We sell flying toys through toy shops and online, and want a small quadcopter that the buyer builds from a kit.
It is for beginners from school age up, who fly indoors with one of our existing remotes and watch the picture on a phone.

1. The buyer builds it without tools, glue or solder, and can replace a broken outer part at home.
2. No part should fit in a wrong place.
3. Ready to fly, it fits a box tray of 140 x 140 x 35 mm.
4. It weighs no more than 50 g.
5. It flies for 6 minutes on a charge, at an average draw of 12.5 W. Our charger suits one 3.7 V lithium cell.
6. A child can change the battery without pulling on wires.
7. It sends live VGA video to a phone over Wi-Fi.
8. It obeys our 2.4 GHz remotes at 30 m.
9. When it bumps a flat wall at walking pace, from any side, the rotors must not touch the wall.
10. It survives a drop of 1 m onto a hard floor.
11. A blocked rotor, a weak battery or a lost radio link stops all the rotors.
12. A power light shows from above, and the on-off switch can be reached when everything is fitted.
13. It is used in dry rooms at 10 to 35 °C.
14. We plan 100,000 a year. It is a cheap product, and cost decides between workable answers.
15. We are a toy factory with a tool room, moulding machines, printing and decorating, and hand assembly lines. Around us are suppliers of circuit boards, motors, cells, stampings, springs, turned parts, wire, fasteners, foam, rubber and packaging.

**Design reasoning**

**What has to be lifted, and what will hit it**

1. *Lift.* I plan on 41 g, which weighs 0.40 N, or 0.10 N per rotor. Control needs thrust in reserve. Thrust goes with speed squared, so hovering at 24,000 rpm with 32,000 rpm available gives (32/24)² = 1.8 times the weight, or 0.18 N per rotor.

2. *Handling.* Lift bends an arm's root by only 0.18 N x 22.5 mm = 4 N mm. A 1 m drop brings 0.041 x 9.81 x 1 = 0.4 J, perhaps onto one arm. Hands and floors size the frame.

**Four rotors inside the tray**

3. *Direct drive.* Each 45 mm propeller sits on the shaft of a 7 x 16.5 mm brushed coreless motor. The tray would allow geared 55 mm propellers on a 76 mm pitch. They would cut ideal hover power by 1 - 45/55 = 18 %, but add gears, a shaft and bearings four times over. Cost decides against them.

4. *Torque.* The motor gives 0.7 mN m per ampere. A hover takes about 0.7 A, so 0.49 mN m against 0.55 rated. Full throttle takes 1.3 A, about 0.9 mN m, which is the peak rating. The motor's own two sintered bushes carry the shaft.

5. *Pitch.* The rotors stand on a 71 mm square. That leaves 26 mm between neighbouring tips and 5 mm between a tip's circle and the round canopy.

**A frame that a child can build and mend**

6. *Plug-in arms.* A one-piece cross would be the cheapest frame, but one broken arm would scrap it, and there would be little to build. I use a round ABS hub with four PC arms, which differ only in the key on their plugs. One arm mould with inserts for the two keys then serves 400,000 pieces a year.

7. *The joint.* The plug is 7 x 3.4 mm and 6.3 mm long. With 0.05 mm of play a side, 0.1 mm over 6.3 mm would let the rotor tilt by 0.9°. Small ribs that crush in the socket take this out. Without a key, an arm would also fit the socket of a motor that turns the other way. So a block in each socket enters a notch in the plug's upper corner, on one side for clockwise motors and on the other for anticlockwise ones. It stops a wrong arm 2.4 - 0.2 = 2.2 mm short, where the latch can't catch.

8. *The latch.* Screws would need a tool. Instead, the strip that closes the arm's underside carries a pip that springs into a hole in the socket's roof and catches by 0.6 mm. A pin pressed into the hole frees it.

9. *Motor leads.* Contacts in the joint would save the buyer four plugs, but need eight sprung contacts that stay aligned after crashes. Two wires run inside each arm to a two-pin plug small enough to pass through the socket. It bears 1.5 A against 1.3 A.

**Cell, board and camera in one stack**

10. *Cell.* A 0.35 Ah pouch holds 0.35 x 3.7 = 1.3 Wh, which lasts 6.2 minutes at 12.5 W. At 25C it can give 8.75 A. Full throttle takes 4 x 1.3 + 0.25 = 5.5 A.

11. *Battery change.* A cell on a loose lead is cheapest, but children pull the lead. I glue the cell and a 9 A plug into a moulded cap. The pack slides in from the rear and connects as it goes. Two blades under the belly clip it, and pinching them releases it. The bay is 7.7 mm high for a 7 mm cell, so the cell may swell by a tenth.

12. *Board.* A deck over the cell carries a 0.8 mm four-layer board. The tall motor sockets stand near its edge under the canopy's crest, so the canopy's middle can dip into a dish for the light.

13. *Camera.* The bought module lies in a shallow two-part case under the hub and looks 7° down. Its lowest point clears the floor by 1.6 mm.

14. *Radio.* The control antenna is a wire curved inside the canopy's shoulder, beyond the board's copper.

**Walls, floors and fingers**

15. *Guards.* Full rings would also shield the inner sides, which no flat wall can reach. Each guard covers 118° facing outward. A flat wall can meet a corner over 90°, so 14° is left at each end. The rail stands 3 mm outside the blade tips. Guards and propellers are PP, which bends where ABS would crack. A child's fingers can reach the blades' inner sides on the way to the switch, so finger safety is missed. The guards must become full rings, pushed on from above because a closed ring can't pass an arm from below. What carries the ring's inner half over the arm, and what holds its collar against an upward pull, has to be worked out. The full rings, the larger cell and the other changes named at the end aren't in the model below yet, and it can't be released without them.

16. *Propeller fit.* Clockwise motors have a 1.0 mm shaft for a bore of 0.95 ± 0.03 mm, and anticlockwise ones a 0.8 mm shaft for 0.75 ± 0.03 mm, so each is always 0.02 to 0.08 mm tight. Gripped over 3.5 mm, a shaft would take an estimated 19 to 37 N. With the arm's root at an estimated section modulus of 7.6 mm³, 37 N on a free arm means 37 x 22.5 / 7.6 = 110 MPa, more than ABS or PC bears. So only the bore's upper 1.2 mm grips, which takes 6.5 to 13 N, and 13 x 22.5 / 7.6 = 38 MPa. On the thin shaft 6.5 N still holds 6.5 x 0.4 = 2.6 mN m, against the motor's 0.9. A child may push harder than needed, so ribs under the motor pass the push to the foot, and the foot must stand on a table.

17. *Blocked rotor.* It would draw 3.6 A, too much for its plug. The controller reads each motor on a shunt and cuts all four after 0.1 s above 2.5 A.

**How the pieces are made**

- At 100,000 sets every plastic piece is injection moulded, with walls of about 1 mm and mostly 0.6 to 1° of draft.
- Hub: ABS, four slides for the sockets, two for each key.
- Arms and covers: PC and ABS, open toward each other, so that neither needs a slide.
- Canopy: white ABS from a polished cavity, with slides for its hooks. The ring is ABS and heat-staked; the red dome is PC.
- Deck, battery cap and camera case: ABS. Feet: TPE. Switch slider: PA6.
- Propellers: two hands, in black and white.
- Battery pad: die-cut foam.
- Bought: motors, cell, camera module, connectors, slide switch, six 1.4 mm and four 1.2 mm screws.

**Order of assembly**

At the factory:
1. Push each motor up into an arm with the key for its direction, lay its wires, and close the arm with cover, foot and screw.
2. Close the camera case and screw it under the hub, with its plug passed up through the belly.
3. Stick the foam pad under the board and fork the slider onto its switch. Fit deck and board, screw them down, and press in the camera's plug.
4. Stake ring and dome into the canopy. Glue up the battery pack.

By the buyer:
1. Pass each motor plug through its socket and into the board, then push the arm home.
2. Snap on the canopy and slide in the pack.
3. Push the guards up from below; full rings will go on from above.
4. Press on the propellers with the feet on a table.

To change an arm, lift the canopy by its rear lip, pull the motor plug and press the pip down. A full ring will cover the pip's hole, so propeller and guard must then come off first.

**Check against the brief**

1. No tools, glue or solder: to be tested. Everything pushes together by hand, but a propeller may take 13 N on a hub only 2.7 mm wide, and as much to pull off. A free arm bears that pull; tests must show that a child can manage it, and that the short grip lasts. Taking an arm off needs a pin.
2. No wrong place: missed by the propellers, the rest to be tested. The key stops a wrong arm 2.2 mm short. A clockwise propeller sits at least 0.92 - 0.80 = 0.12 mm loose on an anticlockwise motor's thin shaft, and drops off. The other way round, the bore is at least 1.00 - 0.78 = 0.22 mm too tight where it grips, but its free lower part is only 1.00 - 0.90 = 0.10 mm too tight. That is little more than a right fit's 0.08 mm, so the propeller could jam on part of the way. The two shafts must differ by more, and tests must then show that a child can't force it on. They must also show that no motor plug reaches its neighbour's socket on the board.
3. Size: met, 125 x 125 x 30 mm.
4. Mass: met on the estimate of 41 g. Full rings, the larger cell and the other changes may add only 5 g, to be checked by weighing: at 41 x 0.55 / 0.49 = 46 g, a hover takes all of the motors' rated torque.
5. Six minutes at 12.5 W: missed. 6.2 minutes uses the whole charge and leaves no reserve. The cell and bay must grow by what the weak-battery stop leaves unused and what the cell loses as heat at 12.5 / 3.7 = 3.4 A; discharging samples must show how much. The pack is one 3.7 V lithium cell, as the charger needs, but whether the charger takes its BT2.0 plug has to be asked.
6. Battery change: to be tested. The pack has no loose wire. Led out behind, the camera's antenna wire would run close beside one of the blades, where a finger pinches. It leaves through the side of the case, as finger and thumb need the room behind it. Tests must show that a child can pinch the blades and draw the pack.
7. VGA video: met by the module, whose 0.3 MP is 640 x 480; the picture in flight is to be tested.
8. Range of 30 m: to be tested. The antenna's matching needs trimming on first samples. The remotes' radio protocol isn't in the brief, and the board's radio must suit it.
9. Wall bumps: missed. The rail covers every side with 3 mm to spare, but is too weak as drawn. Stopping 41 g from 1.4 m/s, or 0.04 J, within 3 mm takes 13 N. On the two spokes that point at the wall, 1.2 mm wide and 2 mm deep, that means 6.5 x 12 / 0.8 = 98 MPa, and PP bears about 30. The full rings need stiffer spokes; their bending at walking pace is then to be tested.
10. Drop of 1 m: to be tested. The arm's root is the likely break, and the arm can be replaced. At 37 N, which would break ABS, 0.4 J takes 11 mm to stop, so the arm is of tougher PC. But 110 MPa is more than PC bears too, so it could stay bent. A deeper root has to be worked out; drops must then show that the arm doesn't stay bent, and that the hub's ABS socket outlasts it.
11. Stopping: to be tested. It rests on firmware. A resettable fuse in each motor's supply, rated to hold 1.5 A and trip at 3 A, guards the motor plugs if the firmware fails; tests must show that it carries 1.3 A in a warm canopy, yet trips at 3.6 A before a plug overheats, and how much thrust its resistance costs.
12. Light and switch: met as drawn. The LEDs shine up through an 11 mm hole under the dome, and the switch lies on the open side between two rotors, where the full rings must leave room for a finger. But the slider stands only 0.7 mm proud of the hub's side, so it takes a fingernail.
13. Dry rooms: the motor pods are open for cooling and have no seals, which dry air allows. Flying at 35 °C isn't shown: how hot motors and cell get in a full flight has to be measured against their makers' limits.
14. Cost: not costed. The hub's four slides and the two-part arms are where it will show.

design.py (build123d, millimetres) builds the pieces and their assembly, and ends with product, the parts list, where each made piece names the folder of its shop programs. Its other words: bodies: what moves as one, the first standing still; joins: how the copies of a body hold; joints: a tree, each at 0 in the pose drawn; holds_by: the pair that keeps a setting, or hand, or load; stops: copies that meet at the end of a range; cables: drawn only; order: each copy with the way it comes from, and how far; show: about six seconds of the product at work; yearly: how many are made in a year; spec: the ratings, loads, sizes and flows of such a product; drives: what moves each axis; balances: it walks, flies, swims or balances; tolerances: datums, sizes and fits that matter, by piece. Part 1 of 2:

FILE: design.py
"""Mini quadcopter kit: a round hub, four plug-in arms with direct drives and guards, a camera underneath."""

import math

from build123d import *


# ---------------------------------------------------------------- layout
# The lens looks along -y, so the craft's own left is +x. All heights are from the floor.
ROTOR_PITCH = 71
ARM_REACH = ROTOR_PITCH / math.sqrt(2)
WALL, INSIDE_R = 1, 0.4
PLAY, ROOM = 0.05, 0.1  # a side: where pieces locate, and where they only pass
DRAFT, LEAST_DRAFT = 1, 0.6
# rotor: (arm's bearing, blade's bearing, 1 anticlockwise or -1 clockwise from above)
ROTORS = {"front left": (-45, 39, -1), "rear left": (45, 139, 1), "rear right": (135, 61, -1), "front right": (-135, 136, 1)}

# ---------------------------------------------------------------- screws
SCREW_D, PILOT_D, CLEAR_D, BOSS_D = 1.4, 1.1, 1.6, 3
PAN_D, PAN_H, PAN_L = 2.7, 1.16, 5
SUNK_SHANK, SUNK_PILOT, SUNK_D, SUNK_L = 1.2, 1, 2.2, 3.5
LEAD_IN = 0.2

# ---------------------------------------------------------------- hub
HUB_R, HUB_BASE_R, HUB_WALL = 22.4, 17, 1.1
HUB_LOW, HUB_WAIST, SEAM_Z = 8.2, 15.8, 17.6
HUB_BELLY = (20.9, 11.9)
HUB_FLOOR = HUB_LOW + HUB_WALL
SOCKET_ROOT, SOCKET_MOUTH, SOCKET_ROOT_W, SOCKET_BLEND = 19, 27.7, 11.2, 0.9
SOCKET_LOW, SOCKET_KEEL_R = 12, (3.4, 1.7)  # its round underside, at root and mouth
TUNNEL_END = 19.9
PIP_AT, PIP_HOLE_D = 23.8, 1.9
CELL_W, CELL_L, CELL_H, CELL_END, CELL_EDGE = 20, 30, 7, 16.5, 1  # 702030 pouch cell
CELL_NECK = (16, 2, 4.5)  # its taped protection board makes it 32 long
BAY_W, BAY_H, BAY_FRONT = CELL_W + 1, CELL_H + 0.7, CELL_END - CELL_L - 0.6  # takes the largest cell, swollen by a tenth
BAY_LOW, BAY_SILL_R = HUB_LOW + WALL, 17.7
LUG_FRONT, LUG = 14.3, (1.5, 1.7, 1.2)  # two lugs under the belly hold the battery's cap
BELLY_PIN_D = 1.8  # it centres the camera
SIDE_POSTS = [(-12.3, 0), (12.3, 0)]
FRONT_POSTS = [(-6.5, -16), (6.5, -16)]
WINDOW_X, CAMERA_WINDOW = 17.6, (4.2, 6.4)
SWITCH_NOTCH = (4.9, 1.8)

# ---------------------------------------------------------------- deck, board and what it carries
DECK_Z, DECK_W, DECK_FRONT, DECK_REAR = BAY_LOW + BAY_H, BAY_W + 2 * WALL, -18.2, 19.8
PAD_SIZE, PAD_CORNER, PAD_Y, WALL_RISE = (8, 8, 2.5), 1.5, -4, 14.5  # soft polyurethane, squeezed by a third
BOARD_Z, BOARD_T = DECK_Z + WALL, 0.8
BOARD_TOP = BOARD_Z + BOARD_T
BOARD_W, BOARD_FRONT, BOARD_REAR, WING_R = 21, -14.4, 16.5, 21
LEAD_NOTCH_X, LEAD_NOTCH_W = 19.4, 5.4
PIN_TAIL = 0.4  # clipped short, so that the deck keeps them off the cell
PICO_PITCH, PICO_PIN, PICO_HOLE = 1.25, 0.32, 0.5  # Molex PicoBlade 53048, 53047 and 51021
PICO_W, PICO_L, PICO_H, PICO_PINS_BACK = 4.25, 5.5, 3.5, 4.45
PICO_PLUG, PICO_DEPTH, PICO_FLANGE = (3.3, 4, 2.2), 3, 0.6
PLUG_GRIP, FLANGE_OVER = 0.04, 0.9
MOTOR_SOCKET_R, MOTOR_SOCKET_BEARING, MOTOR_SOCKET_MOUTH = 17.9, 24, 2.75
CAMERA_SOCKET_X, EZ_PITCH, EZ_PINS_BACK = 16.5, 1.2, 2  # Molex Pico-EZmate 78171 and 78172, which mate from above
EZ_SOCKET, EZ_PLUG = (4.5, 5.4, 1.4), (3.9, 4.4, 1.2)
BT_PITCH, BT_PIN, BT_HOLE = 2, 1, 1.2
BT_W, BT_L, BT_H, BT_PINS_BACK = 6, 7.6, 4.6, 9.3
BT_PLUG, BT_DEPTH, BT_LEAD_IN, BT_FLANGE, BT_TAIL = (4.7, 6.8, 3.3), 4.6, 0.5, 0.9, 1
BT_MOUTH, BT_Z = 21.5, BOARD_TOP + BT_PIN / 2  # the socket lies in a notch of the board and opens rearward
SWITCH_X, SWITCH_BODY, SWITCH_TRAVEL = -18.6, (2.6, 6.7, 1.4), 1.5  # PCM12 slide switch
SWITCH_PEGS, SWITCH_PEG_HOLE = 3, 0.9
KNOB, KNOB_OUT, KNOB_GRIP = (1.3, 0.7), 1.5, 0.05
SLIDER_TIP, SLIDER_WALL, SLIDER_FLANGE_W = -23.1, 0.75, 4.6
ANTENNA_PAD, ANTENNA_HOLE = (-8.6, -12.6), 0.5
ANTENNA_R, ANTENNA_Z, ANTENNA_BEARINGS = 19.3, BOARD_TOP + 3.6, (-108, -79, -50)  # a quarter wave, beyond the board's planes

# ---------------------------------------------------------------- battery cap
CAP_HALF, CAP_REAR, CAP_WALL = 10.1, 26, 1.2
CAP_LOW, CAP_TOP = BAY_LOW + ROOM, BAY_LOW + CELL_H - ROOM
TOWER_HALF, TOWER_TOP, WIRE_SLOT_W = 3.9, 21.3, 3.4
CLIP_HALF, CLIP_T, CLIP_LOW, CLIP_TIP, CLIP_ROOT, CLIP_BARB = 2.3, 1.1, 3.6, 12.1, 24.3, 0.6
CLIP_GRIP_Y, CLIP_STOP_GAP, CLIP_SLACK = 16.9, 1, 0.3
CELL_WIRE_D, CELL_TAB_X = 1.1, 4.5

# ---------------------------------------------------------------- canopy, ring and dome
CANOPY_R, CREST_R, CREST_Z, DISH_R, DISH_Z = 22.6, 17, 26.2, 13, 22.3
SHOULDER = [(CANOPY_R, SEAM_Z), (22.35, 20), (21.3, 22.6), (19.6, 24.7), (17.7, 26)]
SHOULDER_INSIDE = [(CANOPY_R - WALL, SEAM_Z), (21.38, 19.8), (20.45, 22.1), (18.95, 23.95), (17.2, 25.15)]
DISH = [(16.4, 25.9), (15.1, 24.1), (DISH_R, 22.7)]
DISH_INSIDE = [(15.7, 23.4), (13.1, DISH_Z - WALL)]
HOOK_W, HOOK_ROOT, HOOK_LOW = 1.5, 1.4, 15.1  # the hooks catch under the sockets' roofs
BARB, BARB_SLOPE = 0.32, 35  # degrees from the pull, so that lifting the lip frees them
CANOPY_REAR = 20
LIP_HALF, LIP_LONG, LIP_Y, LIP_SLOPE, LIP_T, LIP_FREE = 11.8, 13.9, 12.3, 16, 1, 18
LIGHT_HOLE_D = 11
PEG_R, PEG_D, PEG_HEAD = 10.3, 1.4, (2.2, 0.6)
RING_CREST = (9.1, 25)
DOME_R, DOME_EDGE, DOME_TOP, DOME_FLANGE_R, DOME_T = 7.05, 23.9, 25.3, 8, 1

# ---------------------------------------------------------------- arm, about its motor's axis with +x outward
ARM_ROOT, ARM_TIP = SOCKET_MOUTH - ARM_REACH, -3
ARM_ROOT_W, ARM_TIP_W = 8.9, 5.9
ARM_LOW, ARM_TIP_TOP = 13.1, 17.15
ARM_SHOULDER, ARM_EDGE, SEAM_GROOVE = 1.8, 0.4, 0.15
ARM_FLOOR = ARM_LOW + WALL
PLUG_W, PLUG_L, PLUG_TOP = 7, 6.3, 16.5
PLUG_CORNERS, PLUG_WEB, WEB_RUN_OUT = (1.1, 0.6), 1.8, 2
PLUG_RIB_R, PLUG_CRUSH, PLUG_RIBS = 0.5, 0.045, (1.4, 2.4, 14.3)  # across its top, across its underside, and up its sides
HOOK_NOTCH = (0.5, HOOK_W + 0.7)
KEY_L, KEY_Y, KEY_Z = 2.4, 2.5, 14.9  # a notch in the plug's upper corner, on the side that goes with the motor's hand
PIP_X, PIP_D, PIP_TOP, PIP_RAMP = PIP_AT - ARM_REACH, 1.5, 17.1, 1.2
TONGUE_L, TONGUE_W, TONGUE_T, TONGUE_RISE = 4.9, 1.9, 1.1, 0.45  # the cover's strip is the pip's spring
SLOT_ENDS = [(-20.2, 1.45), (-10.4, 1.2)]
SLOT_RIM = 0.35
SLOT_WALL, SLOT_SPLIT, SLOT_RELIEF, CHANNEL_TOP = 0.65, 14.8, 0.25, 15.4
ARM_SCREW_X, ARM_BOSS_D = -7, 2.8
GUSSET = [(-9, 17.2), (-7.6, 17.6), (-6.2, 18.3), (-4.8, 19.3)]
GUSSET_CREST, GUSSET_FOOT, ARM_BLEND = 0.9, 3.4, 0.8
BARREL_R, BARREL_TOP = 5.2, 19.4
BORE_STEP = 17.3
SLEEVE_R, SLEEVE_TOP, SLEEVE_HOLE_D = 4.6, 24.4, 3.8
SLEEVE_SLOT_W, SLEEVE_SLOT_R = 1.9, 2.9
CUP = [(BARREL_R, ARM_LOW), (5.16, 9.5), (4.98, 6.3), (4.2, 3.3), (2.6, 1.1)]
CUP_INSIDE = [(BARREL_R - WALL, ARM_LOW), (4.16, 9.5), (3.99, 6.45), (3.27, 3.7), (2.1, 2.1)]
VENT_W, VENT_R, VENT_TOP, VENT_BEARINGS = 2, 3.1, 11.5, (55, 120, 180, -120, -55)
SPIGOT_H, RIB_T, RIB_GAP = 1.2, 1, 0.2
WIRE_D, WIRE_BEARING, WIRE_GROOVE_R, WIRE_WAY = 0.5, 153.5, 3.78, (4.6, 1.35)
WIRE_BEND, LOOP_Y = 1.9, 7.5
FOOT_D, FOOT_H = 4.6, 1.1
FOOT_STEM_D, FOOT_BARB_D, FOOT_BARB_H = 2.4, 3.1, 1.2

# ---------------------------------------------------------------- motor (716 coreless) and propeller
MOTOR_D, MOTOR_L, MOTOR_GRIP, CRUSH_RIB = 7, 16.5, 0.1, (0.8, 2.9)
MOTOR_TOP = SLEEVE_TOP - WALL
MOTOR_LOW = MOTOR_TOP - MOTOR_L
SHAFT_D = {-1: 1, 1: 0.8}  # by hand, so that a clockwise propeller drops off an anticlockwise motor
SHAFT_OUT, SHAFT_GRIP, PROP_FREE, PROP_VENT_D = 5.5, 0.05, 2.5, 0.5  # the bore is free so far up, and grips above
PROP_BORE_BAND = 0.03  # either way, so that the widest bore still grips
PROP_Z, PROP_HUB_D, PROP_HUB_H, BLADE_Z = 25, 2.7, 5, 2.9
BLADE_EDGE = 0.4
# radius, chord seen from above, pitch angle, thickness
BLADE = [(0.8, 1.6, 28, 1.35), (3, 1.6, 28, 1.2), (5.2, 2.3, 27, 1.1), (7.4, 4.1, 24, 1), (9.6, 6, 20, 0.95), (11.8, 7.1, 17, 0.95),
         (14, 7.4, 15, 0.9), (16.2, 7.1, 13.5, 0.9), (18.4, 6.2, 12, 0.85), (20.5, 4.9, 11, 0.8), (22.5, 3, 10, 0.7)]
TIP_ROUND = 2.4

# ---------------------------------------------------------------- guard, about the same axis
COLLAR_R, COLLAR_GRIP = 6.3, 0.06
COLLAR_LOW, COLLAR_MID, COLLAR_TOP = 9.3, 15.3, 19.3
COLLAR_RISE = [(-1.5, COLLAR_LOW), (3.8, 13.4)]
COLLAR_JAW = [(3.4, ARM_LOW), (3.45, 15), (4.5, COLLAR_TOP)]
COLLAR_NOTCH, COLLAR_LUG = (5.6, 1.1), (1.1, 2.6, 2.3)
CATCH_W, CATCH_DEPTH, CATCH_Z = 2, 0.35, 18.3  # two barbs in the collar lie in notches of the barrel
SPOKE_W, SPOKE_BEARING = 1.2, 45
SPOKE_OVER = [(7.4, 16.4), (12, 16.7), (17, 17.9), (21.5, 20.2), (24.1, 23), (25.45, 26.6)]
SPOKE_UNDER = [(7.4, 14.3), (12, 14.7), (17.5, 16), (21.6, 17.9), (25.9, 21.6)]
SPUR_AT, SPUR_D, SPUR_LOW, SPOKE_FLARE = 26.15, 1.3, 21, 1.8
RAIL_R, RAIL_SPAN, RAIL_WIDEST = 25.45, 118, 27.5
RAIL_MID, RAIL_END = (26, 29.9, 1.85), (26.9, 29.3, 1.15)  # underside, top, thickness

# ---------------------------------------------------------------- camera
CASE_W, CASE_FRONT, CASE_CORNER, CASE_LOW = 25, -14.8, 3.5, 4.4
CASE_REAR, CASE_WALL, EAR_R, LID_PIN_D = 11.6, 1.1, 1.9, 1.4
CASE_SPLIT, CASE_FLOOR = HUB_LOW - CASE_WALL, CASE_LOW + CASE_WALL
NOSE_Z, NOSE_FRONT, NOSE_R, NOSE_HOLE_D, NOSE_FLARE = 4.95, -16.1, 3.2, 4.2, 1
CHIN_HALF, CHIN_REAR = 8, -5
SUMP_HALF, SUMP_FRONT, SUMP_LOW = 10.7, -10.2, 3.1  # the video board's well
CASE_VENT_X, CASE_VENT = 10.1, (0.9, 4.5, 1.1)
LEAD_Y, LEAD_D = -5, 0.6
WHIP_X, WHIP_Y, WHIP_END, WHIP_Z, WHIP_D = 3.4, 4.5, 25.6, 6.4, 0.6
BARREL_D, BARREL_L, GLASS_D, GLASS_T = 3.8, 3.1, 1.3, 0.7
HEAD_W, HEAD_L, FLEX_W, FLEX_T = 5, 2.1, 4.8, 0.2  # a 1/10 inch VGA head on its flex
VIDEO_BOARD, VIDEO_Y, VIDEO_Z = (19, 16, 0.8), -1, SUMP_LOW + CASE_WALL
LENS_TILT = 7  # it looks a little down
LENS_PLACE = Pos(0, -16.4, NOSE_Z - 0.2) * Rot(LENS_TILT, 0, 0)
NOSE_AXIS = Axis((0, 0, NOSE_Z), (0, 1, 0))


# ================================================================ sketches that several pieces use
def arch(x, width, low, high, top_r, low_r=0):
    """The section of an arm, plug or socket at x: upright sides and round shoulders."""
    with BuildSketch(Plane.YZ.offset(x)) as section:
        with Locations((0, (low + high) / 2)):
            Rectangle(width, high - low)
        fillet(section.vertices().group_by(Axis.Y)[-1], top_r)
        if low_r:
            fillet(section.vertices().group_by(Axis.Y)[0], low_r)
    return section.sketch


def outline(plane, *points):
    """A polygon on a plane."""
    with BuildSketch(plane) as shape:
        with BuildLine():
            Polyline(*points, close=True)
        make_face()
    return shape.sketch


def lean(height, degrees=DRAFT):
    return height * math.tan(math.radians(degrees))


def polar(radius, bearing, across=0):
    c, s = math.cos(math.radians(bearing)), math.sin(math.radians(bearing))
    return radius * c - across * s, radius * s + across * c


def arm_width(x):
    return ARM_ROOT_W + (ARM_TIP_W - ARM_ROOT_W) * (x - ARM_ROOT) / (ARM_TIP - ARM_ROOT)


def arm_top(x):
    return SEAM_Z + (ARM_TIP_TOP - SEAM_Z) * (x - ARM_ROOT) / (ARM_TIP - ARM_ROOT)


def plug_section(x, depth, more=0):
    """The section of an arm's plug at that depth in its socket, grown by so much a side."""
    more -= lean(depth, LEAST_DRAFT)
    return arch(x, PLUG_W + 2 * more, ARM_LOW - more, PLUG_TOP + more, *[r + more for r in PLUG_CORNERS])


def barrel_radius(z):
    """The barrel and the guard's collar meet on this slim taper."""
    return BARREL_R - lean(z - ARM_LOW, LEAST_DRAFT)


def arm_slot(z, more=0):
    """The slot through the arm, or the outside of its wall."""
    (x0, r0), (x1, r1) = ((x, r + more) for x, r in SLOT_ENDS)
    sine = (r0 - r1) / (x1 - x0)
    cosine = math.sqrt(1 - sine**2)
    a, b = (x0 + r0 * sine, r0 * cosine), (x1 + r1 * sine, r1 * cosine)
    with BuildSketch(Plane.XY.offset(z)) as slot:
        with BuildLine():
            Line(a, b)
            ThreePointArc(b, (x1 + r1, 0), (b[0], -b[1]))
            Line((b[0], -b[1]), (a[0], -a[1]))
            ThreePointArc((a[0], -a[1]), (x0 - r0, 0), a)
        make_face()
    return slot.sketch


ON_FLOOR = (Align.CENTER, Align.CENTER, Align.MIN)
HANGING = (Align.CENTER, Align.CENTER, Align.MAX)


# ================================================================ hub
def bowl(wall=0):
    """The hub's bowl, or the room in it."""
    with BuildPart() as body:
        with BuildSketch(Plane.XZ):
            with BuildLine():
                waist, base = (HUB_R - wall - lean(SEAM_Z - HUB_WAIST), HUB_WAIST), (HUB_BASE_R - wall / 3, HUB_LOW + wall)
                Polyline(base, (0, base[1]), (0, SEAM_Z), (HUB_R - wall, SEAM_Z), waist)
                ThreePointArc(waist, (HUB_BELLY[0] - 0.83 * wall, HUB_BELLY[1] + 0.55 * wall), base)
            make_face()
        revolve(axis=Axis.Z)
    return body.part


def socket_tunnel(hand, beyond=0):
    """The way for an arm's plug, along +x, with a lead-in at its mouth and a corner left standing as its key."""
    stations = [(SOCKET_MOUTH - TUNNEL_END, PLAY), (2 * LEAD_IN, PLAY), (0, PLAY + LEAD_IN)] + [(-beyond, PLAY + LEAD_IN)] * bool(beyond)
    with BuildPart() as tunnel:
        loft([plug_section(SOCKET_MOUTH - depth, depth, more) for depth, more in stations], ruled=True)
        with Locations((SOCKET_MOUTH - PLUG_L + KEY_L - 2 * ROOM, hand * (KEY_Y + ROOM + 1), KEY_Z + ROOM)):
            Box(PLUG_L, 2, SEAM_Z - KEY_Z, align=(Align.MAX, Align.CENTER, Align.MIN), mode=Mode.SUBTRACT)
    return tunnel.part


def bay_room():
    """Where the battery lies."""
    with BuildPart() as sill:
        Box(BAY_W - 2 * INSIDE_R, HUB_R, BAY_LOW, align=(Align.CENTER, Align.MIN, Align.MIN))
        Cylinder(BAY_SILL_R, BAY_LOW, align=ON_FLOOR, mode=Mode.SUBTRACT)
    with BuildPart() as room:
        with BuildSketch(Plane.XY.offset(BAY_LOW)):
            with Locations((0, BAY_FRONT)):
                Rectangle(BAY_W, 2 * HUB_R, align=(Align.CENTER, Align.MIN))
        extrude(amount=SEAM_Z - BAY_LOW + 1, taper=-LEAST_DRAFT)
        fillet(room.faces().sort_by(Axis.Z)[0].edges().filter_by(Axis.Y), INSIDE_R)
        add(sill.part)
    return room.part


def camera_window():
    with BuildPart() as window:
        with BuildSketch(Plane.XY.offset(HUB_LOW)):
            with Locations((WINDOW_X, 0)):
                RectangleRounded(*CAMERA_WINDOW, 0.8)
        extrude(amount=ARM_LOW - HUB_LOW, taper=-3)
    return window.part


def make_hub():
    with BuildPart() as socket:
        loft([arch(x, w, SOCKET_LOW, SEAM_Z, ARM_SHOULDER, keel) for x, w, keel in zip((SOCKET_ROOT, SOCKET_MOUTH), (SOCKET_ROOT_W, ARM_ROOT_W), SOCKET_KEEL_R)])
    with BuildPart() as inside:  # the bay's walls and the posts
        with BuildSketch(Plane.XY.offset(DECK_Z)):
            with Locations((0, BAY_FRONT - WALL)):
                Rectangle(DECK_W, 2 * HUB_R, align=(Align.CENTER, Align.MIN))
        extrude(amount=HUB_LOW - DECK_Z, taper=-LEAST_DRAFT)
        # the walls rise to the rim behind, where they carry the rear sockets
        extrude(outline(Plane.YZ, (WALL_RISE, DECK_Z), (WALL_RISE + 2.5, SEAM_Z), (HUB_R, SEAM_Z), (HUB_R, DECK_Z)), DECK_W / 2, both=True)
        with Locations(*[(x, y, DECK_Z) for x, y in SIDE_POSTS + FRONT_POSTS]):
            Cone(BOSS_D / 2 + lean(DECK_Z - HUB_LOW, LEAST_DRAFT), BOSS_D / 2, DECK_Z - HUB_LOW, align=HANGING)
        add(bowl(WALL / 2), mode=Mode.INTERSECT)
    with BuildPart() as hub:
        add(bowl())
        with Locations((0, 0, SEAM_Z)):
            Cylinder(HUB_R, 2, align=ON_FLOOR)
        with PolarLocations(0, 4, 45):
            add(socket.part)
        fillet(hub.edges(Select.NEW), SOCKET_BLEND)
        split(bisect_by=Plane.XY.offset(SEAM_Z), keep=Keep.BOTTOM)
        add(bowl(HUB_WALL), mode=Mode.SUBTRACT)
        add(inside.part)
        add(bay_room(), mode=Mode.SUBTRACT)
        for hand, bearing in ((1, 45), (-1, 135)):
            tunnel = socket_tunnel(hand)
            with PolarLocations(0, 2, bearing):
                add(tunnel, mode=Mode.SUBTRACT)
        with Locations((0, 0, SEAM_Z)), PolarLocations(PIP_AT, 4, 45):
            Cylinder(PIP_HOLE_D / 2, 1.5, align=HANGING, mode=Mode.SUBTRACT)
        # pilot holes: the side posts take the board's screws from above and the camera's from below
        with Locations(*SIDE_POSTS):
            Cylinder(PILOT_D / 2, SEAM_Z, align=ON_FLOOR, mode=Mode.SUBTRACT)
        with Locations(*[(x, y, HUB_FLOOR + 0.3) for x, y in FRONT_POSTS]):
            Cylinder(PILOT_D / 2, SEAM_Z, align=ON_FLOOR, mode=Mode.SUBTRACT)
        with Locations(*[(x, y, DECK_Z) for x, y in SIDE_POSTS + FRONT_POSTS]):
            Cone(PILOT_D / 2, PILOT_D / 2 + LEAD_IN, 2 * LEAD_IN, align=HANGING, mode=Mode.SUBTRACT)
        with Locations(*[(x, y, HUB_LOW) for x, y in SIDE_POSTS]):
            Cone(PILOT_D / 2 + LEAD_IN, PILOT_D / 2, 2 * LEAD_IN, align=ON_FLOOR, mode=Mode.SUBTRACT)
        # the lugs that the battery cap's clips catch on
        with Locations(*[(side * (CLIP_HALF + ROOM + LUG[0] / 2), LUG_FRONT + LUG[1] / 2, HUB_LOW) for side in (-1, 1)]):
            Box(*LUG, align=HANGING)
        # the pin for the camera's lid, on whose end the sprue is cut off
        with Locations((0, 0, HUB_LOW)):
            Cone(BELLY_PIN_D / 2 - ROOM, BELLY_PIN_D / 2, LUG[2], align=HANGING)
        # the window for the camera's plug and the notch for the switch's slider
        add(camera_window(), mode=Mode.SUBTRACT)
        with Locations((-HUB_R, 0, SEAM_Z)):
            Box(3, *SWITCH_NOTCH, align=HANGING, mode=Mode.SUBTRACT)
    return hub.part


def make_deck():
    """The cell's roof, which carries the flight board."""
    with BuildPart() as deck:
        with BuildSketch(Plane.XY.offset(DECK_Z)):
            with Locations((0, (DECK_FRONT + DECK_REAR) / 2)):
                Rectangle(DECK_W, DECK_REAR - DECK_FRONT)
            Circle(HUB_R - HUB_WALL - 0.3, mode=Mode.INTERSECT)
            with Locations(*SIDE_POSTS):
                Circle(BOSS_D / 2 + 0.6)
            with Locations((0, PAD_Y)):
                RectangleRounded(PAD_SIZE[0] + 2, PAD_SIZE[1] + 2, PAD_CORNER + 1, mode=Mode.SUBTRACT)
            with Locations(*SIDE_POSTS, *FRONT_POSTS):
                Circle(CLEAR_D / 2, mode=Mode.SUBTRACT)
            with Locations((0, BT_MOUTH - BT_L - ROOM)):  # room for the socket
                RectangleRounded(BT_W + 2 * ROOM, DECK_REAR, ROOM * 2, align=(Align.CENTER, Align.MIN), mode=Mode.SUBTRACT)
            with Locations((0, BT_MOUTH - BT_PINS_BACK - 2 * ROOM)):  # for its pins, in a slot too narrow for the pouch to bulge into
                SlotCenterToCenter(BT_PITCH + 2 * ROOM, BT_HOLE + 2 * INSIDE_R, mode=Mode.SUBTRACT)
            with Locations(ANTENNA_PAD):  # for the antenna's solder joint
                Circle(1, mode=Mode.SUBTRACT)
            with Locations(*[(side * BAY_W / 2, WALL_RISE - 2 * ROOM) for side in (-1, 1)]):  # and for the rise of the bay's walls
                Rectangle(2 * WALL + 0.4, DECK_REAR, align=(Align.CENTER, Align.MIN), mode=Mode.SUBTRACT)
        extrude(amount=WALL)
    return deck.part


# ================================================================ battery cap
def cap_column(inset, low, high, taper=LEAST_DRAFT):
    """The cap's half-oval plan, from the cell's shoulder rearward; it is widest at the cap's top."""
    with BuildPart() as column:
        for z in (low, high):
            less = inset + lean(abs(z - CAP_TOP), taper)
            with BuildSketch(Plane.XY.offset(z)):
                with Locations((0, CELL_END)):
                    Ellipse(CAP_HALF - less, CAP_REAR - CELL_END - less)
        loft()
        split(bisect_by=Plane.XZ.offset(-CELL_END), keep=Keep.BOTTOM)
    return column.part


def cap_room():
    """It takes the cell's neck and its wires, and is open toward the cell."""
    low, high, draft = CAP_LOW + HUB_WALL, CAP_TOP - HUB_WALL, lean(CAP_REAR - CELL_END, LEAST_DRAFT)
    with BuildPart() as room:
        add(cap_column(CAP_WALL, CAP_LOW, CAP_TOP, 0))
        extrude(outline(Plane.YZ, (CELL_END, low), (CAP_REAR, low + draft), (CAP_REAR, high - draft), (CELL_END, high)), CAP_HALF, both=True, mode=Mode.INTERSECT)
    return room.part


def plug_seat():
    """The plug drops in from above, its flange in a groove; its wires pass through the slot below it."""
    width, length, height = BT_PLUG
    tail, floor = BT_MOUTH + length - BT_DEPTH, BT_Z - height / 2 - PLAY
    with BuildPart() as seat:
        for wide, front, rear, low in ((width + 2 * ROOM, CELL_END, tail, floor), (width + FLANGE_OVER + 2 * ROOM, tail - BT_FLANGE - PLAY, tail + PLAY, floor), (WIRE_SLOT_W, CELL_END - 1, tail + BT_TAIL + PLAY, CAP_TOP - CAP_WALL - ROOM)):
            with BuildSketch(Plane.XY.offset(low)):
                with Locations((0, (front + rear) / 2)):
                    Rectangle(wide, rear - front)
            extrude(amount=TOWER_TOP - low, taper=-LEAST_DRAFT)
    return seat.part


def clip_gap():
    """The gap between the cap and its blades, which takes the bay's sill."""
    front = CLIP_TIP - 1
    with BuildPart() as gap:
        extrude(outline(Plane.YZ, (CLIP_ROOT, HUB_LOW), (CLIP_ROOT, CAP_LOW), (front, CAP_LOW), (front, HUB_LOW - lean(CLIP_ROOT - front, LEAST_DRAFT))), CLIP_HALF + 1, both=True)
    return gap.part


def cap_clip():
    """One of the two blades under the belly: a barb at its tip, a ridge for finger or thumb, and a stop against over-bending."""
    top, catch, inner, crest = HUB_LOW, LUG_FRONT - CLIP_SLACK, CLIP_HALF - CLIP_T, CLIP_HALF + CLIP_BARB
    draft = lean(top - CLIP_LOW, LEAST_DRAFT)
    with BuildPart() as clip:
        with BuildSketch(Plane.XY.offset(top)):
            with BuildLine():
                Polyline((inner - draft, CLIP_TIP), (CLIP_HALF - 0.2, CLIP_TIP), (crest, catch - 0.4), (crest, catch), (CLIP_HALF + draft / 2, catch), (CLIP_HALF + draft / 2, CLIP_ROOT + ROOM), (inner - draft, CLIP_ROOT + ROOM), close=True)
            make_face()
        extrude(amount=CLIP_LOW - top, taper=LEAST_DRAFT)
        with Locations((CLIP_HALF - ROOM, CLIP_GRIP_Y, top)):
            Cone(CLIP_BARB - draft, CLIP_BARB, top - CLIP_LOW, align=HANGING)
        with Locations((inner + ROOM, CLIP_GRIP_Y, top)):
            Box(inner + ROOM - CLIP_STOP_GAP / 2, HUB_WALL, 2.5, align=(Align.MAX, Align.CENTER, Align.MAX))
    return clip.part


def make_battery_cap():
    """Glued on the cell's neck, it shuts the bay, carries the plug and clips under the hub. Pinched by its blades, it draws plug and cell out together."""
    with BuildPart() as tower:
        add(cap_column(0, CAP_TOP, TOWER_TOP))
        with BuildSketch(Plane.XY.offset(CAP_TOP)):
            with Locations((0, BT_MOUTH + ROOM)):
                Rectangle(2 * TOWER_HALF + 2 * lean(TOWER_TOP - CAP_TOP, LEAST_DRAFT), CAP_REAR, align=(Align.CENTER, Align.MIN))
        extrude(amount=TOWER_TOP - CAP_TOP, taper=LEAST_DRAFT, mode=Mode.INTERSECT)
    with BuildPart() as stem:
        add(cap_column(0, CLIP_LOW, CAP_TOP))
        with BuildSketch(Plane.XY.offset(CAP_LOW)):
            with Locations((0, CLIP_ROOT - ROOM)):
                Rectangle(2 * (CLIP_HALF + CLIP_BARB), CAP_REAR, align=(Align.CENTER, Align.MIN))
        extrude(amount=CLIP_LOW - CAP_LOW, taper=LEAST_DRAFT, mode=Mode.INTERSECT)
    with BuildPart() as cap:
        add(cap_column(0, CAP_LOW, CAP_TOP))
        add(tower.part)
        add(stem.part)
        add(cap_clip())
        mirror(cap_clip(), Plane.YZ)
        add(clip_gap(), mode=Mode.SUBTRACT)
        add(cap_room(), mode=Mode.SUBTRACT)
        add(plug_seat(), mode=Mode.SUBTRACT)
    return cap.part


# ================================================================ canopy
LIP_PLANE = Plane((0, CREST_R, CREST_Z - 0.1), x_dir=(1, 0, 0), z_dir=(0, -math.sin(math.radians(LIP_SLOPE)), math.cos(math.radians(LIP_SLOPE))))


def lip_column(inset, below, taper, start):
    """What stands under the lip: from y = start on, up to so far below its top face."""
    spread = lean(CREST_Z + 2 - SEAM_Z, taper)
    with BuildPart() as column:
        for z, more in ((SEAM_Z, spread), (2 * CREST_Z + 4 - SEAM_Z, -spread)):
            with BuildSketch(Plane.XY.offset(z)):
                with Locations((0, LIP_Y)):
                    Ellipse(LIP_LONG - inset + more, LIP_HALF - inset + more, rotation=-90)
        loft()
        split(bisect_by=LIP_PLANE.offset(-below), keep=Keep.BOTTOM)
        split(bisect_by=Plane.XZ.offset(-start), keep=Keep.BOTTOM)
    return column.part


def canopy_room():
    """The inside of the canopy, with the opening under the lip."""
    with BuildPart() as hood:
        add(lip_column(WALL, LIP_T, DRAFT, LIP_Y + 1.5))
        Cylinder(CREST_R + 0.6, 2 * CREST_Z, align=ON_FLOOR, mode=Mode.SUBTRACT)
    with BuildPart() as room:
        with BuildSketch(Plane.XZ):
            with BuildLine():
                Polyline(DISH_INSIDE[-1], (0, DISH_Z - WALL), (0, SEAM_Z), SHOULDER_INSIDE[0])
                Spline(*SHOULDER_INSIDE)
                ThreePointArc(SHOULDER_INSIDE[-1], *DISH_INSIDE)
            make_face()
        revolve(axis=Axis.Z)
        add(hood.part)
        add(lip_column(-0.1, LIP_T, 3, LIP_FREE))
        extrude(outline(Plane.YZ, (CANOPY_REAR, SEAM_Z), (CANOPY_REAR + 0.2, DISH_Z - 1), (CANOPY_R + 1, DISH_Z - 1), (CANOPY_R + 1, SEAM_Z)), LIP_HALF + 1, both=True)
    return room.part


def canopy_hook():
    """It grows from the canopy's wall and reaches down inside the hub. Its barb's slope lies on the edge of a socket's roof."""
    edge, roof = HUB_R - HUB_WALL - ROOM / 5, PLUG_TOP + PLAY - lean(PLUG_L, LEAST_DRAFT)
    back, wall, slope = edge - ROOM, CANOPY_R - WALL / 2, math.tan(math.radians(BARB_SLOPE))
    crest = roof - BARB / slope
    with BuildPart() as hook:
        extrude(outline(Plane.XZ, (back - 0.9, HOOK_LOW), (back - ROOM, HOOK_LOW), (edge + BARB, crest - ROOM), (edge + BARB, crest), (back, roof + ROOM / slope), (back, SEAM_Z), (wall, SEAM_Z),
                        (wall - 0.4, SEAM_Z + 2.5), (back - 0.4, DISH_Z), (back - HOOK_ROOT - 0.1, DISH_Z + 1.4), (back - HOOK_ROOT, SEAM_Z - 0.6)), HOOK_W / 2, both=True)
        loft([outline(Plane.XY.offset(z), (0, -w / 2), (CANOPY_R, -w / 2), (CANOPY_R, w / 2), (0, w / 2)) for z, w in ((HOOK_LOW, HOOK_W - 0.3), (DISH_Z + 1.6, HOOK_W))], mode=Mode.INTERSECT)
    return hook.part


def make_canopy():
    with BuildPart() as lip:
        add(lip_column(0, 0, DRAFT, LIP_Y - 1))
        fillet([edge for edge in lip.faces().sort_by(Axis.Z)[-1].edges() if edge.geom_type != GeomType.LINE], 0.4)
        Cylinder(CREST_R, 2 * CREST_Z, align=ON_FLOOR, mode=Mode.SUBTRACT)
    with BuildPart() as canopy:
        with BuildSketch(Plane.XZ):
            with BuildLine():
                Spline(*SHOULDER)
                ThreePointArc(SHOULDER[-1], (CREST_R, CREST_Z), DISH[0])
                ThreePointArc(*DISH)
                Polyline(DISH[-1], (DISH_R, DISH_Z), (0, DISH_Z), (0, SEAM_Z), SHOULDER[0])
            make_face()
        revolve(axis=Axis.Z)
        add(lip.part)
        add(canopy_room(), mode=Mode.SUBTRACT)
        with PolarLocations(0, 4, 45):
            add(canopy_hook())
        # the LEDs shine through the floor of the dish; the ring's pegs pass it
        with Locations((0, 0, DISH_Z)):
            Cylinder(LIGHT_HOLE_D / 2, WALL, align=HANGING, mode=Mode.SUBTRACT)
            with PolarLocations(PEG_R, 3, 90):
                Cylinder(PEG_D / 2 + ROOM, WALL, align=HANGING, mode=Mode.SUBTRACT)
    return canopy.part


def make_ring(staked=True):
    """The dark ring traps the dome's flange. Its pegs are heat-staked under the dish."""
    outer, eye, (crest_r, crest_z) = DISH_R - ROOM, DOME_R + ROOM, RING_CREST
    flange_top, under = DISH_Z + DOME_T, DISH_Z - WALL
    head_d, head_h = PEG_HEAD
    with BuildPart() as ring:
        with BuildSketch(Plane.XZ):
            with BuildLine():
                ThreePointArc((outer, DISH[-1][1] + 0.1), (11.3, 24.1), (crest_r + 0.3, crest_z - 0.04))
                ThreePointArc((crest_r + 0.3, crest_z - 0.04), (crest_r - 0.1, crest_z), (crest_r - 0.45, crest_z - 0.15))
                Polyline((crest_r - 0.45, crest_z - 0.15), (eye, DOME_EDGE), (eye, flange_top), (DOME_FLANGE_R, flange_top), (crest_r, crest_z - WALL))
                ThreePointArc((crest_r, crest_z - WALL), (10.8, 23.35), (outer - 1.1, DISH_Z))
                Polyline((outer - 1.1, DISH_Z), (outer, DISH_Z), (outer, DISH[-1][1] + 0.1))
            make_face()
        revolve(axis=Axis.Z)
        with Locations((0, 0, under)), PolarLocations(PEG_R, 3, 90):
            Cylinder(PEG_D / 2, DOME_EDGE - under, align=ON_FLOOR)
            if staked:
                Cylinder(head_d / 2, head_h, align=HANGING)
            else:
                Cylinder(PEG_D / 2, head_h * (head_d / PEG_D) ** 2, align=HANGING)
    return ring.part


def make_dome():
    def cap(radius, edge, top):
        sphere = (radius**2 + (top - edge) ** 2) / (2 * (top - edge))
        return (radius, edge), (radius / 2, top - sphere + math.sqrt(sphere**2 - radius**2 / 4)), (0, top)

    outside, inside = cap(DOME_R, DOME_EDGE, DOME_TOP), cap(DOME_R - DOME_T, DOME_EDGE - 0.65, DOME_TOP - DOME_T)
    with BuildPart() as dome:
        with BuildSketch(Plane.XZ):
            with BuildLine():
                ThreePointArc(*outside)
                Line(outside[-1], inside[-1])
                ThreePointArc(*inside)
                Polyline(inside[0], (DOME_R - DOME_T, DISH_Z), (DOME_FLANGE_R, DISH_Z), (DOME_FLANGE_R, DISH_Z + DOME_T), (DOME_R, DISH_Z + DOME_T), outside[0])  # flange
            make_face()
        revolve(axis=Axis.Z)
    return dome.part


# ================================================================ arm
def sleeve_slots():
    """Four slots that let the sleeve spring and cool the motor."""
    with BuildPart() as slot:
        with BuildSketch(Plane.XY.offset(SLEEVE_TOP)):
            with Locations((SLEEVE_SLOT_R, 0)):
                RectangleRounded(3, SLEEVE_SLOT_W + 0.2, 0.6, align=(Align.MIN, Align.CENTER))
        with BuildSketch(Plane.XY.offset(BARREL_TOP)):
            with Locations((SLEEVE_SLOT_R + 0.3, 0)):
                RectangleRounded(2.7, SLEEVE_SLOT_W - 0.2, 0.4, align=(Align.MIN, Align.CENTER))
        loft()
    with BuildPart() as slots:
        with PolarLocations(0, 4, 45):
            add(slot.part)
    return slots.part


def plug_ribs():
    """Four ribs spring the socket's roof and floor, and two touch its sides, so that the arm sits without play."""
    top_y, low_y, side_z = PLUG_RIBS
    with BuildPart() as ribs:
        for side in (-1, 1):
            for y, z, out_y, out_z, crush in ((top_y, PLUG_TOP, 0, 1, PLUG_CRUSH), (low_y, ARM_LOW, 0, -1, PLUG_CRUSH), (PLUG_W / 2, side_z, 1, 0, 0)):
                for depth, proud in ((PLUG_L - 0.3, -0.15), (PLUG_L - 1, PLAY + crush), (2 * LEAD_IN, PLAY + crush)):
                    out = proud - PLUG_RIB_R - lean(depth, LEAST_DRAFT)
                    with BuildSketch(Plane.YZ.offset(ARM_ROOT - depth)):
                        with Locations((side * (y + out * out_y), z + out * out_z)):
                            Circle(PLUG_RIB_R)
                loft(ruled=True)
    return ribs.part


def channel_widths():
    """Along the arm: the plug's two webs run out into its walls."""
    between_webs = PLUG_W - 2 * PLUG_WEB
    return [(ARM_ROOT - PLUG_L, between_webs), (ARM_ROOT, between_webs), *[(x, arm_width(x) - 2 * WALL) for x in (ARM_ROOT + WEB_RUN_OUT, ARM_TIP)]]


def strip_plan():
    """The cover's strip lies flush between the arm's walls, and ends short of the hub's socket."""
    half = [(max(x, ARM_ROOT + ROOM), width / 2 - ROOM) for x, width in channel_widths()[1:]]
    return outline(Plane.XY.offset(ARM_LOW), *[(x, -y) for x, y in half], *reversed(half))


def arm_room():
    """The channel for the motor's wires and the bore for the motor, open underneath."""
    bore, grip, wide = MOTOR_D / 2 + PLAY, (MOTOR_D - MOTOR_GRIP) / 2, BARREL_R - WALL
    rib_w, rib_l = CRUSH_RIB
    with BuildPart() as rib:  # the can crushes one on each finger of the sleeve; it has a lead-in and no draft
        extrude(outline(Plane.XZ, (grip, MOTOR_TOP), (grip, MOTOR_TOP - rib_l), (bore + 0.2, MOTOR_TOP - rib_l - 1.5), (bore + 0.2, MOTOR_TOP)), rib_w / 2, both=True)
    with BuildPart() as slot_wall:  # only its end toward the hub meets the cover, so that the screw can't pry the latch open
        extrude(arm_slot(SLOT_SPLIT, SLOT_WALL), CHANNEL_TOP - SLOT_SPLIT)
        extrude(outline(Plane.XZ, (SLOT_ENDS[0][0], SLOT_SPLIT), (ARM_SCREW_X, SLOT_SPLIT), (ARM_SCREW_X, SLOT_SPLIT + SLOT_RELIEF)), ARM_ROOT_W / 2, both=True, mode=Mode.SUBTRACT)
    with BuildPart() as room:
        loft([arch(x, width, ARM_LOW - 0.2, CHANNEL_TOP, 0.2) for x, width in channel_widths()], ruled=True)
        add(slot_wall.part, mode=Mode.SUBTRACT)
        revolve(outline(Plane.XZ, (0, ARM_LOW), (wide, ARM_LOW), (wide - lean(BORE_STEP - ARM_LOW), BORE_STEP), (bore + 0.35, BORE_STEP),
                        (bore + lean(MOTOR_TOP - BORE_STEP - 0.4, LEAST_DRAFT), BORE_STEP + 0.4), (bore, MOTOR_TOP), (0, MOTOR_TOP)), Axis.Z)
        with PolarLocations(0, 4):
            add(rib.part, mode=Mode.SUBTRACT)
        with Locations((ARM_SCREW_X, 0, ARM_FLOOR)):
            Cylinder(ARM_BOSS_D / 2, SEAM_Z - ARM_FLOOR, align=ON_FLOOR, mode=Mode.SUBTRACT)
            Cylinder(SUNK_PILOT / 2, SUNK_L - WALL + 0.5, align=ON_FLOOR)
            Cone(SUNK_PILOT / 2 + LEAD_IN, SUNK_PILOT / 2, LEAD_IN, align=ON_FLOOR)
    return room.part


def keyed_arm(hand):
    with BuildPart() as arm:
        with BuildSketch(Plane.XZ) as pod:
            with BuildLine():
                low = ARM_LOW - 2 * ARM_BLEND
                Polyline((0, low), (barrel_radius(low), low), (barrel_radius(BARREL_TOP), BARREL_TOP), (SLEEVE_R, BARREL_TOP), (SLEEVE_R - lean(SLEEVE_TOP - BARREL_TOP, LEAST_DRAFT), SLEEVE_TOP), (0, SLEEVE_TOP), close=True)
            make_face()
            fillet([v for v in pod.vertices() if v.X > SLEEVE_R + 0.1 and v.Y > ARM_FLOOR or v.X > 1 and v.Y > MOTOR_TOP], 0.35)
        revolve(axis=Axis.Z)
        # the beam, with a groove at its seam, blends into the barrel
        loft([arch(x, arm_width(x) - 2 * less, ARM_LOW, arm_top(x) - less, ARM_SHOULDER - less, ARM_EDGE) for x, less in ((ARM_ROOT, SEAM_GROOVE), (ARM_ROOT + SEAM_GROOVE, 0), (ARM_TIP, 0))], ruled=True)
        fillet(arm.edges(Select.NEW), ARM_BLEND)
        # the gusset between the arm's back and the barrel
        loft([outline(Plane.YZ.offset(x), (-GUSSET_FOOT / 2, PLUG_TOP), (GUSSET_FOOT / 2, PLUG_TOP), (GUSSET_CREST / 2, z), (-GUSSET_CREST / 2, z)) for x, z in GUSSET])
        # the plug, with a lead-in at its end and a flare at its root; its unlike corners key it
        loft([plug_section(ARM_ROOT - depth, depth, more) for depth, more in ((PLUG_L, -0.2), (PLUG_L - 0.5, 0), (2 * LEAD_IN, 0), (0, LEAD_IN))], ruled=True)
        split(bisect_by=Plane.XY.offset(ARM_LOW), keep=Keep.TOP)
        add(plug_ribs())
        add(arm_room(), mode=Mode.SUBTRACT)
        # the pip's guide, which takes its pull and leaves it room to swing as it dips, and a notch for the canopy's hook
        with Locations((PIP_X, 0, CHANNEL_TOP)):
            Cylinder(PIP_HOLE_D / 2, SEAM_Z - CHANNEL_TOP, align=ON_FLOOR, mode=Mode.SUBTRACT)
        with Locations((ARM_ROOT - PLUG_L, 0, CHANNEL_TOP)):
            Box(*HOOK_NOTCH, SEAM_Z - CHANNEL_TOP, align=(Align.MIN, Align.CENTER, Align.MIN), mode=Mode.SUBTRACT)
        # the notch for the socket's key, which stops an arm with the wrong motor
        with Locations((ARM_ROOT - PLUG_L, hand * (KEY_Y + 1), KEY_Z)):
            Box(KEY_L, 2, SEAM_Z - KEY_Z, align=(Align.MIN, Align.CENTER, Align.MIN), mode=Mode.SUBTRACT)
        add(sleeve_slots(), mode=Mode.SUBTRACT)
        loft([arm_slot(z, more) for z, more in ((SLOT_SPLIT, 0), (ARM_TIP_TOP - 0.2, 0), (SEAM_Z + 0.1, SLOT_RIM + 0.15))], ruled=True, mode=Mode.SUBTRACT)
        with Locations((0, 0, MOTOR_TOP)):
            Cylinder(SLEEVE_HOLE_D / 2, WALL, align=ON_FLOOR, mode=Mode.SUBTRACT)
        # notches for the guard's barbs
        with Locations((0, 0, CATCH_Z)), PolarLocations(barrel_radius(CATCH_Z) - CATCH_DEPTH - ROOM, 2, 90):
            Box(1, CATCH_W + 0.6, BARREL_TOP - CATCH_Z, align=(Align.MIN, Align.CENTER, Align.MIN), mode=Mode.SUBTRACT)
    return arm.part


def make_arm_cw():
    return keyed_arm(-1)


def make_arm_ccw():
    return keyed_arm(1)


def cup_vents():
    with BuildPart() as vent:
        for z, less in ((FOOT_H, -0.15), (VENT_TOP, 0.25)):
            with BuildSketch(Plane.XY.offset(z)):
                with Locations((VENT_R + 2.5, 0)):
                    SlotOverall(5 - 2 * less, VENT_W - 2 * less)
        loft()
    with BuildPart() as vents:
        with Locations(*[Rot(0, 0, bearing) for bearing in VENT_BEARINGS]):
            add(vent.part)
    return vents.part


def wire_grooves():
    """They keep the cup from pinching the wires against the can."""
    low = MOTOR_LOW - 1.5
    with BuildPart() as grooves:
        with Locations((0, 0, low)), Locations(*[polar(WIRE_GROOVE_R, side * WIRE_BEARING) for side in (-1, 1)]):
            Cone(WIRE_D / 2 + ROOM, WIRE_D / 2 + ROOM + lean(ARM_LOW - low, LEAST_DRAFT), ARM_LOW - low, align=ON_FLOOR)
    return grooves.part


def egg(profile):
    with BuildPart() as body:
        with BuildSketch(Plane.XZ):
            with BuildLine():
                Line(*profile[:2])
                Spline(*profile[1:], tangents=[Vector(profile[1]) - Vector(profile[0]), (-1, -1)])
                Polyline(profile[-1], (0, profile[-1][1]), (0, ARM_LOW), profile[0])
            make_face()
        revolve(axis=Axis.Z)
    return body.part


def tongue_underside():
    """The cover's tongue rises between the wires, so that it has room to dip inside the socket."""
    root, tip = SLOT_SPLIT - TONGUE_T, SLOT_SPLIT - TONGUE_T + TONGUE_RISE
    return [(ARM_ROOT + 2 * WALL, root), (ARM_ROOT + ROOM, root), (ARM_ROOT - TONGUE_L / 2, tip), (ARM_ROOT - TONGUE_L, tip)]

def make_arm_cover():
    """The motor's cup, with the strip that closes the arm from below. The strip springs about its screw, and carries the pip that latches the arm."""
    inner = CUP_INSIDE[0][0]
    with BuildPart() as pip:  # a ramp leads it in, and its square back catches until a pin presses it down
        extrude(outline(Plane.XZ, (-PIP_D / 2, SLOT_SPLIT), (PIP_D, SLOT_SPLIT), (PIP_D, PIP_TOP), (PIP_RAMP - PIP_D / 2, PIP_TOP), (-PIP_D / 2, PLUG_TOP - ROOM)), PIP_D, both=True)
        Cylinder(PIP_D / 2, SEAM_Z, align=ON_FLOOR, mode=Mode.INTERSECT)
    with BuildPart() as rib:  # three of them stop the motor when a propeller is pressed on
        loft([outline(Plane.XY.offset(z), (r, -t / 2), (BARREL_R, -t / 2), (BARREL_R, t / 2), (r, t / 2)) for z, r, t in ((FOOT_H, 2.3, RIB_T + 0.15), (MOTOR_LOW - RIB_GAP, 2.45, RIB_T))])
    with BuildPart() as room:
        add(egg(CUP_INSIDE))
        with PolarLocations(0, 3, -90, 270):
            add(rib.part, mode=Mode.SUBTRACT)
    with BuildPart() as cover:
        add(egg(CUP))
        extrude(strip_plan(), WALL, dir=(0, 0, 1))
        with Locations((0, 0, ARM_LOW)):
            Cylinder(inner, WALL, align=ON_FLOOR, mode=Mode.SUBTRACT)
            with Locations(*[(0, side * (WIRE_WAY[1] + 1)) for side in (-1, 1)]):  # the motor's wires bend into the arm here
                Box(2 * WIRE_WAY[0], 2, WALL, align=ON_FLOOR, mode=Mode.SUBTRACT)
        add(room.part, mode=Mode.SUBTRACT)
        # three lugs on posts centre the cup in the barrel and the motor in the cup
        with PolarLocations(0, 3, -90, 270):
            add(cup_lug())
        extrude(arm_slot(ARM_FLOOR, SLOT_WALL), SLOT_SPLIT - ARM_FLOOR)
        under = tongue_underside()
        extrude(outline(Plane.XZ, *under, *[(x, z + TONGUE_T) for x, z in reversed(under)]), TONGUE_W / 2, both=True)
        with Locations((PIP_X, 0, 0)):
            add(pip.part)
        extrude(arm_slot(ARM_LOW), CHANNEL_TOP - ARM_LOW, mode=Mode.SUBTRACT)
        with Locations((ARM_SCREW_X, 0, ARM_FLOOR)):
            Cylinder(ARM_BOSS_D / 2 + ROOM, SPIGOT_H + 1, align=ON_FLOOR, mode=Mode.SUBTRACT)
            Cylinder(SUNK_SHANK / 2 + ROOM, WALL, align=HANGING, mode=Mode.SUBTRACT)
        with Locations((ARM_SCREW_X, 0, ARM_LOW)):
            Cone(SUNK_D / 2, SUNK_SHANK / 2, (SUNK_D - SUNK_SHANK) / 2, align=ON_FLOOR, mode=Mode.SUBTRACT)
        add(cup_vents(), mode=Mode.SUBTRACT)
        add(wire_grooves(), mode=Mode.SUBTRACT)
        Cylinder(FOOT_STEM_D / 2, FOOT_H + WALL, align=ON_FLOOR, mode=Mode.SUBTRACT)
    return cover.part


def cup_lug():
    """One of the ribs that stand between motor and cup and reach up into the barrel."""
    inner, outer, top = MOTOR_D / 2 + PLAY, BARREL_R - WALL - PLAY, ARM_LOW + SPIGOT_H
    with BuildPart() as lug:
        revolve(outline(Plane.XZ, (inner, MOTOR_LOW - 3.2), (inner + 0.3, MOTOR_LOW - 3.2), (outer + 0.3, MOTOR_LOW), (outer + 0.3, ARM_LOW), (outer, ARM_LOW), (outer, top - 0.3), (outer - 0.2, top), (inner + lean(top - MOTOR_LOW, 0.7), top)), Axis.Z)
        loft([outline(Plane.XY.offset(z), (0, -t / 2), (BARREL_R, -t / 2), (BARREL_R, t / 2), (0, t / 2)) for z, t in ((MOTOR_LOW - 3.2, 1.55), (top, 1.3))], mode=Mode.INTERSECT)
    return lug.part


def make_foot():
    neck = FOOT_H + WALL
    with BuildPart() as foot:
        with BuildSketch(Plane.XZ) as profile:
            with BuildLine():  # stem and barb
                Polyline((0, 0), (FOOT_D / 2, 0), (FOOT_D / 2, FOOT_H), (FOOT_STEM_D / 2, FOOT_H), (FOOT_STEM_D / 2, neck), (FOOT_BARB_D / 2, neck),
                         (FOOT_BARB_D / 2, neck + 0.3), (FOOT_STEM_D / 2 - 0.3, neck + FOOT_BARB_H), (0, neck + FOOT_BARB_H), close=True)
            make_face()
            fillet(profile.vertices().group_by(Axis.Y)[0].sort_by(Axis.X)[-1], 0.5)
        revolve(axis=Axis.Z)
    return foot.part


# ================================================================ guard
def collar_jaw():
    """The opening in the collar that takes the arm."""
    half = [*COLLAR_JAW, (COLLAR_JAW[-1][0], COLLAR_TOP + 1)]
    with BuildPart() as jaw:
        extrude(outline(Plane.YZ, *half, *[(-y, z) for y, z in reversed(half)]), COLLAR_R + 2, dir=(-1, 0, 0))
    return jaw.part


def rail_section(bearing):
    """The rail is tallest and thickest in its middle."""
    share = (2 * bearing / RAIL_SPAN) ** 2
    low, top, thick = (mid + (end - mid) * share for mid, end in zip(RAIL_MID, RAIL_END))
    with BuildSketch(Plane.XZ.rotated((0, 0, bearing))) as section:
        with BuildLine():
            heel, crown = (RAIL_R + 0.55 + 0.3 * thick, low), (RAIL_R + 0.55, top)
            Polyline(heel, (RAIL_R, low), (RAIL_R + lean(top - low), top), crown)
            Spline(crown, (RAIL_R + thick, RAIL_WIDEST), heel, tangents=[(0.8, -0.6), (0, -1), (-0.5, -0.85)])
        make_face()
    return section.sketch


def make_guard():
    bore_low, bore_top = (barrel_radius(z) - COLLAR_GRIP / 2 for z in (COLLAR_LOW, COLLAR_TOP - 0.6))
    with BuildPart() as spoke:
        with BuildSketch(Plane.XZ):
            with BuildLine():
                over, under, root = SPOKE_OVER[0], SPOKE_UNDER[0], COLLAR_R - 0.3
                Spline(*SPOKE_OVER)
                Spline(*SPOKE_UNDER)
                Polyline(SPOKE_OVER[-1], (RAIL_R + 0.1, RAIL_WIDEST), (SPUR_AT, RAIL_WIDEST), SPOKE_UNDER[-1])
                TangentArc(over, (root, over[1] + 0.9), tangent=(-1, 0))
                TangentArc(under, (root, under[1] - 0.8), tangent=(-1, 0))
                Line((root, over[1] + 0.9), (root, under[1] - 0.8))
            make_face()
        extrude(amount=SPOKE_W / 2, both=True)
        # the spoke widens into the collar
        with BuildSketch(Plane.XY.offset(under[1])):
            with BuildLine():
                for side in (-1, 1):
                    TangentArc((over[0] + 0.3, side * SPOKE_W / 2), (root - 0.1, side * 1.9), tangent=(-1, side * 0.1))
                Line((over[0] + 0.3, -SPOKE_W / 2), (over[0] + 0.3, SPOKE_W / 2))
                Line((root - 0.1, -1.9), (root - 0.1, 1.9))
            make_face()
        extrude(amount=over[1] - under[1] - 0.05)
        # the spur under the rail, and the web that flares from it into the rail
        with Locations((SPUR_AT, 0, SPUR_LOW)):
            Cone(SPUR_D / 2 - 0.02, SPUR_D / 2 + 0.05, RAIL_WIDEST - SPUR_LOW - 0.3, align=ON_FLOOR)
        with BuildSketch(Plane.YZ.offset(RAIL_R + 0.05)):
            with BuildLine():
                low, high, reach = RAIL_END[0] - SPOKE_FLARE - 0.6, RAIL_END[0] + 0.1, SPOKE_W / 2 + SPOKE_FLARE
                for side in (-1, 1):
                    TangentArc((side * (SPOKE_W / 2 - 0.1), low), (side * reach, high - 0.3), tangent=(side * 0.05, 1))
                Polyline((-reach, high - 0.3), (-reach, high), (reach, high), (reach, high - 0.3))
                Line((0.1 - SPOKE_W / 2, low), (SPOKE_W / 2 - 0.1, low))
            make_face()
        extrude(amount=0.8)
    with BuildPart() as barb:  # it leads in at 30 degrees and lets go at 45
        wall, crest = barrel_radius(CATCH_Z), CATCH_Z + CATCH_DEPTH
        extrude(outline(Plane.XZ, (wall + 0.5, CATCH_Z), (wall, CATCH_Z), (wall - CATCH_DEPTH, crest), (wall - CATCH_DEPTH, crest + 0.1), (wall, COLLAR_TOP), (wall + 0.5, COLLAR_TOP)), CATCH_W / 2, both=True)
    with BuildPart() as guard:
        revolve(outline(Plane.XZ, (bore_low, COLLAR_LOW), (COLLAR_R - lean(COLLAR_MID - COLLAR_LOW), COLLAR_LOW), (COLLAR_R, COLLAR_MID), (COLLAR_R - lean(COLLAR_TOP - COLLAR_MID), COLLAR_TOP),
                        (bore_top + 0.4, COLLAR_TOP), (bore_top, COLLAR_TOP - 0.6)), Axis.Z)
        with PolarLocations(0, 2, 90):
            add(barb.part)
        add(collar_jaw(), mode=Mode.SUBTRACT)
        extrude(outline(Plane.XZ, *COLLAR_RISE, (COLLAR_R + 1, COLLAR_RISE[1][1]), (COLLAR_R + 1, COLLAR_LOW - 1), (COLLAR_RISE[0][0], COLLAR_LOW - 1)), COLLAR_R + 1, both=True, mode=Mode.SUBTRACT)
        with Locations((COLLAR_R, 0, COLLAR_TOP)):
            Box(5, *COLLAR_NOTCH, align=HANGING, mode=Mode.SUBTRACT)
        with Locations((0.5 - COLLAR_R, 0, ARM_LOW)):  # the lug stops under the arm
            Box(COLLAR_LUG[0] + 0.5, *COLLAR_LUG[1:], align=(Align.MAX, Align.CENTER, Align.MAX))
        with Locations(Rot(0, 0, -SPOKE_BEARING), Rot(0, 0, SPOKE_BEARING)):
            add(spoke.part)
        loft([rail_section(RAIL_SPAN * (k / 10 - 0.5)) for k in range(11)])
    return guard.part
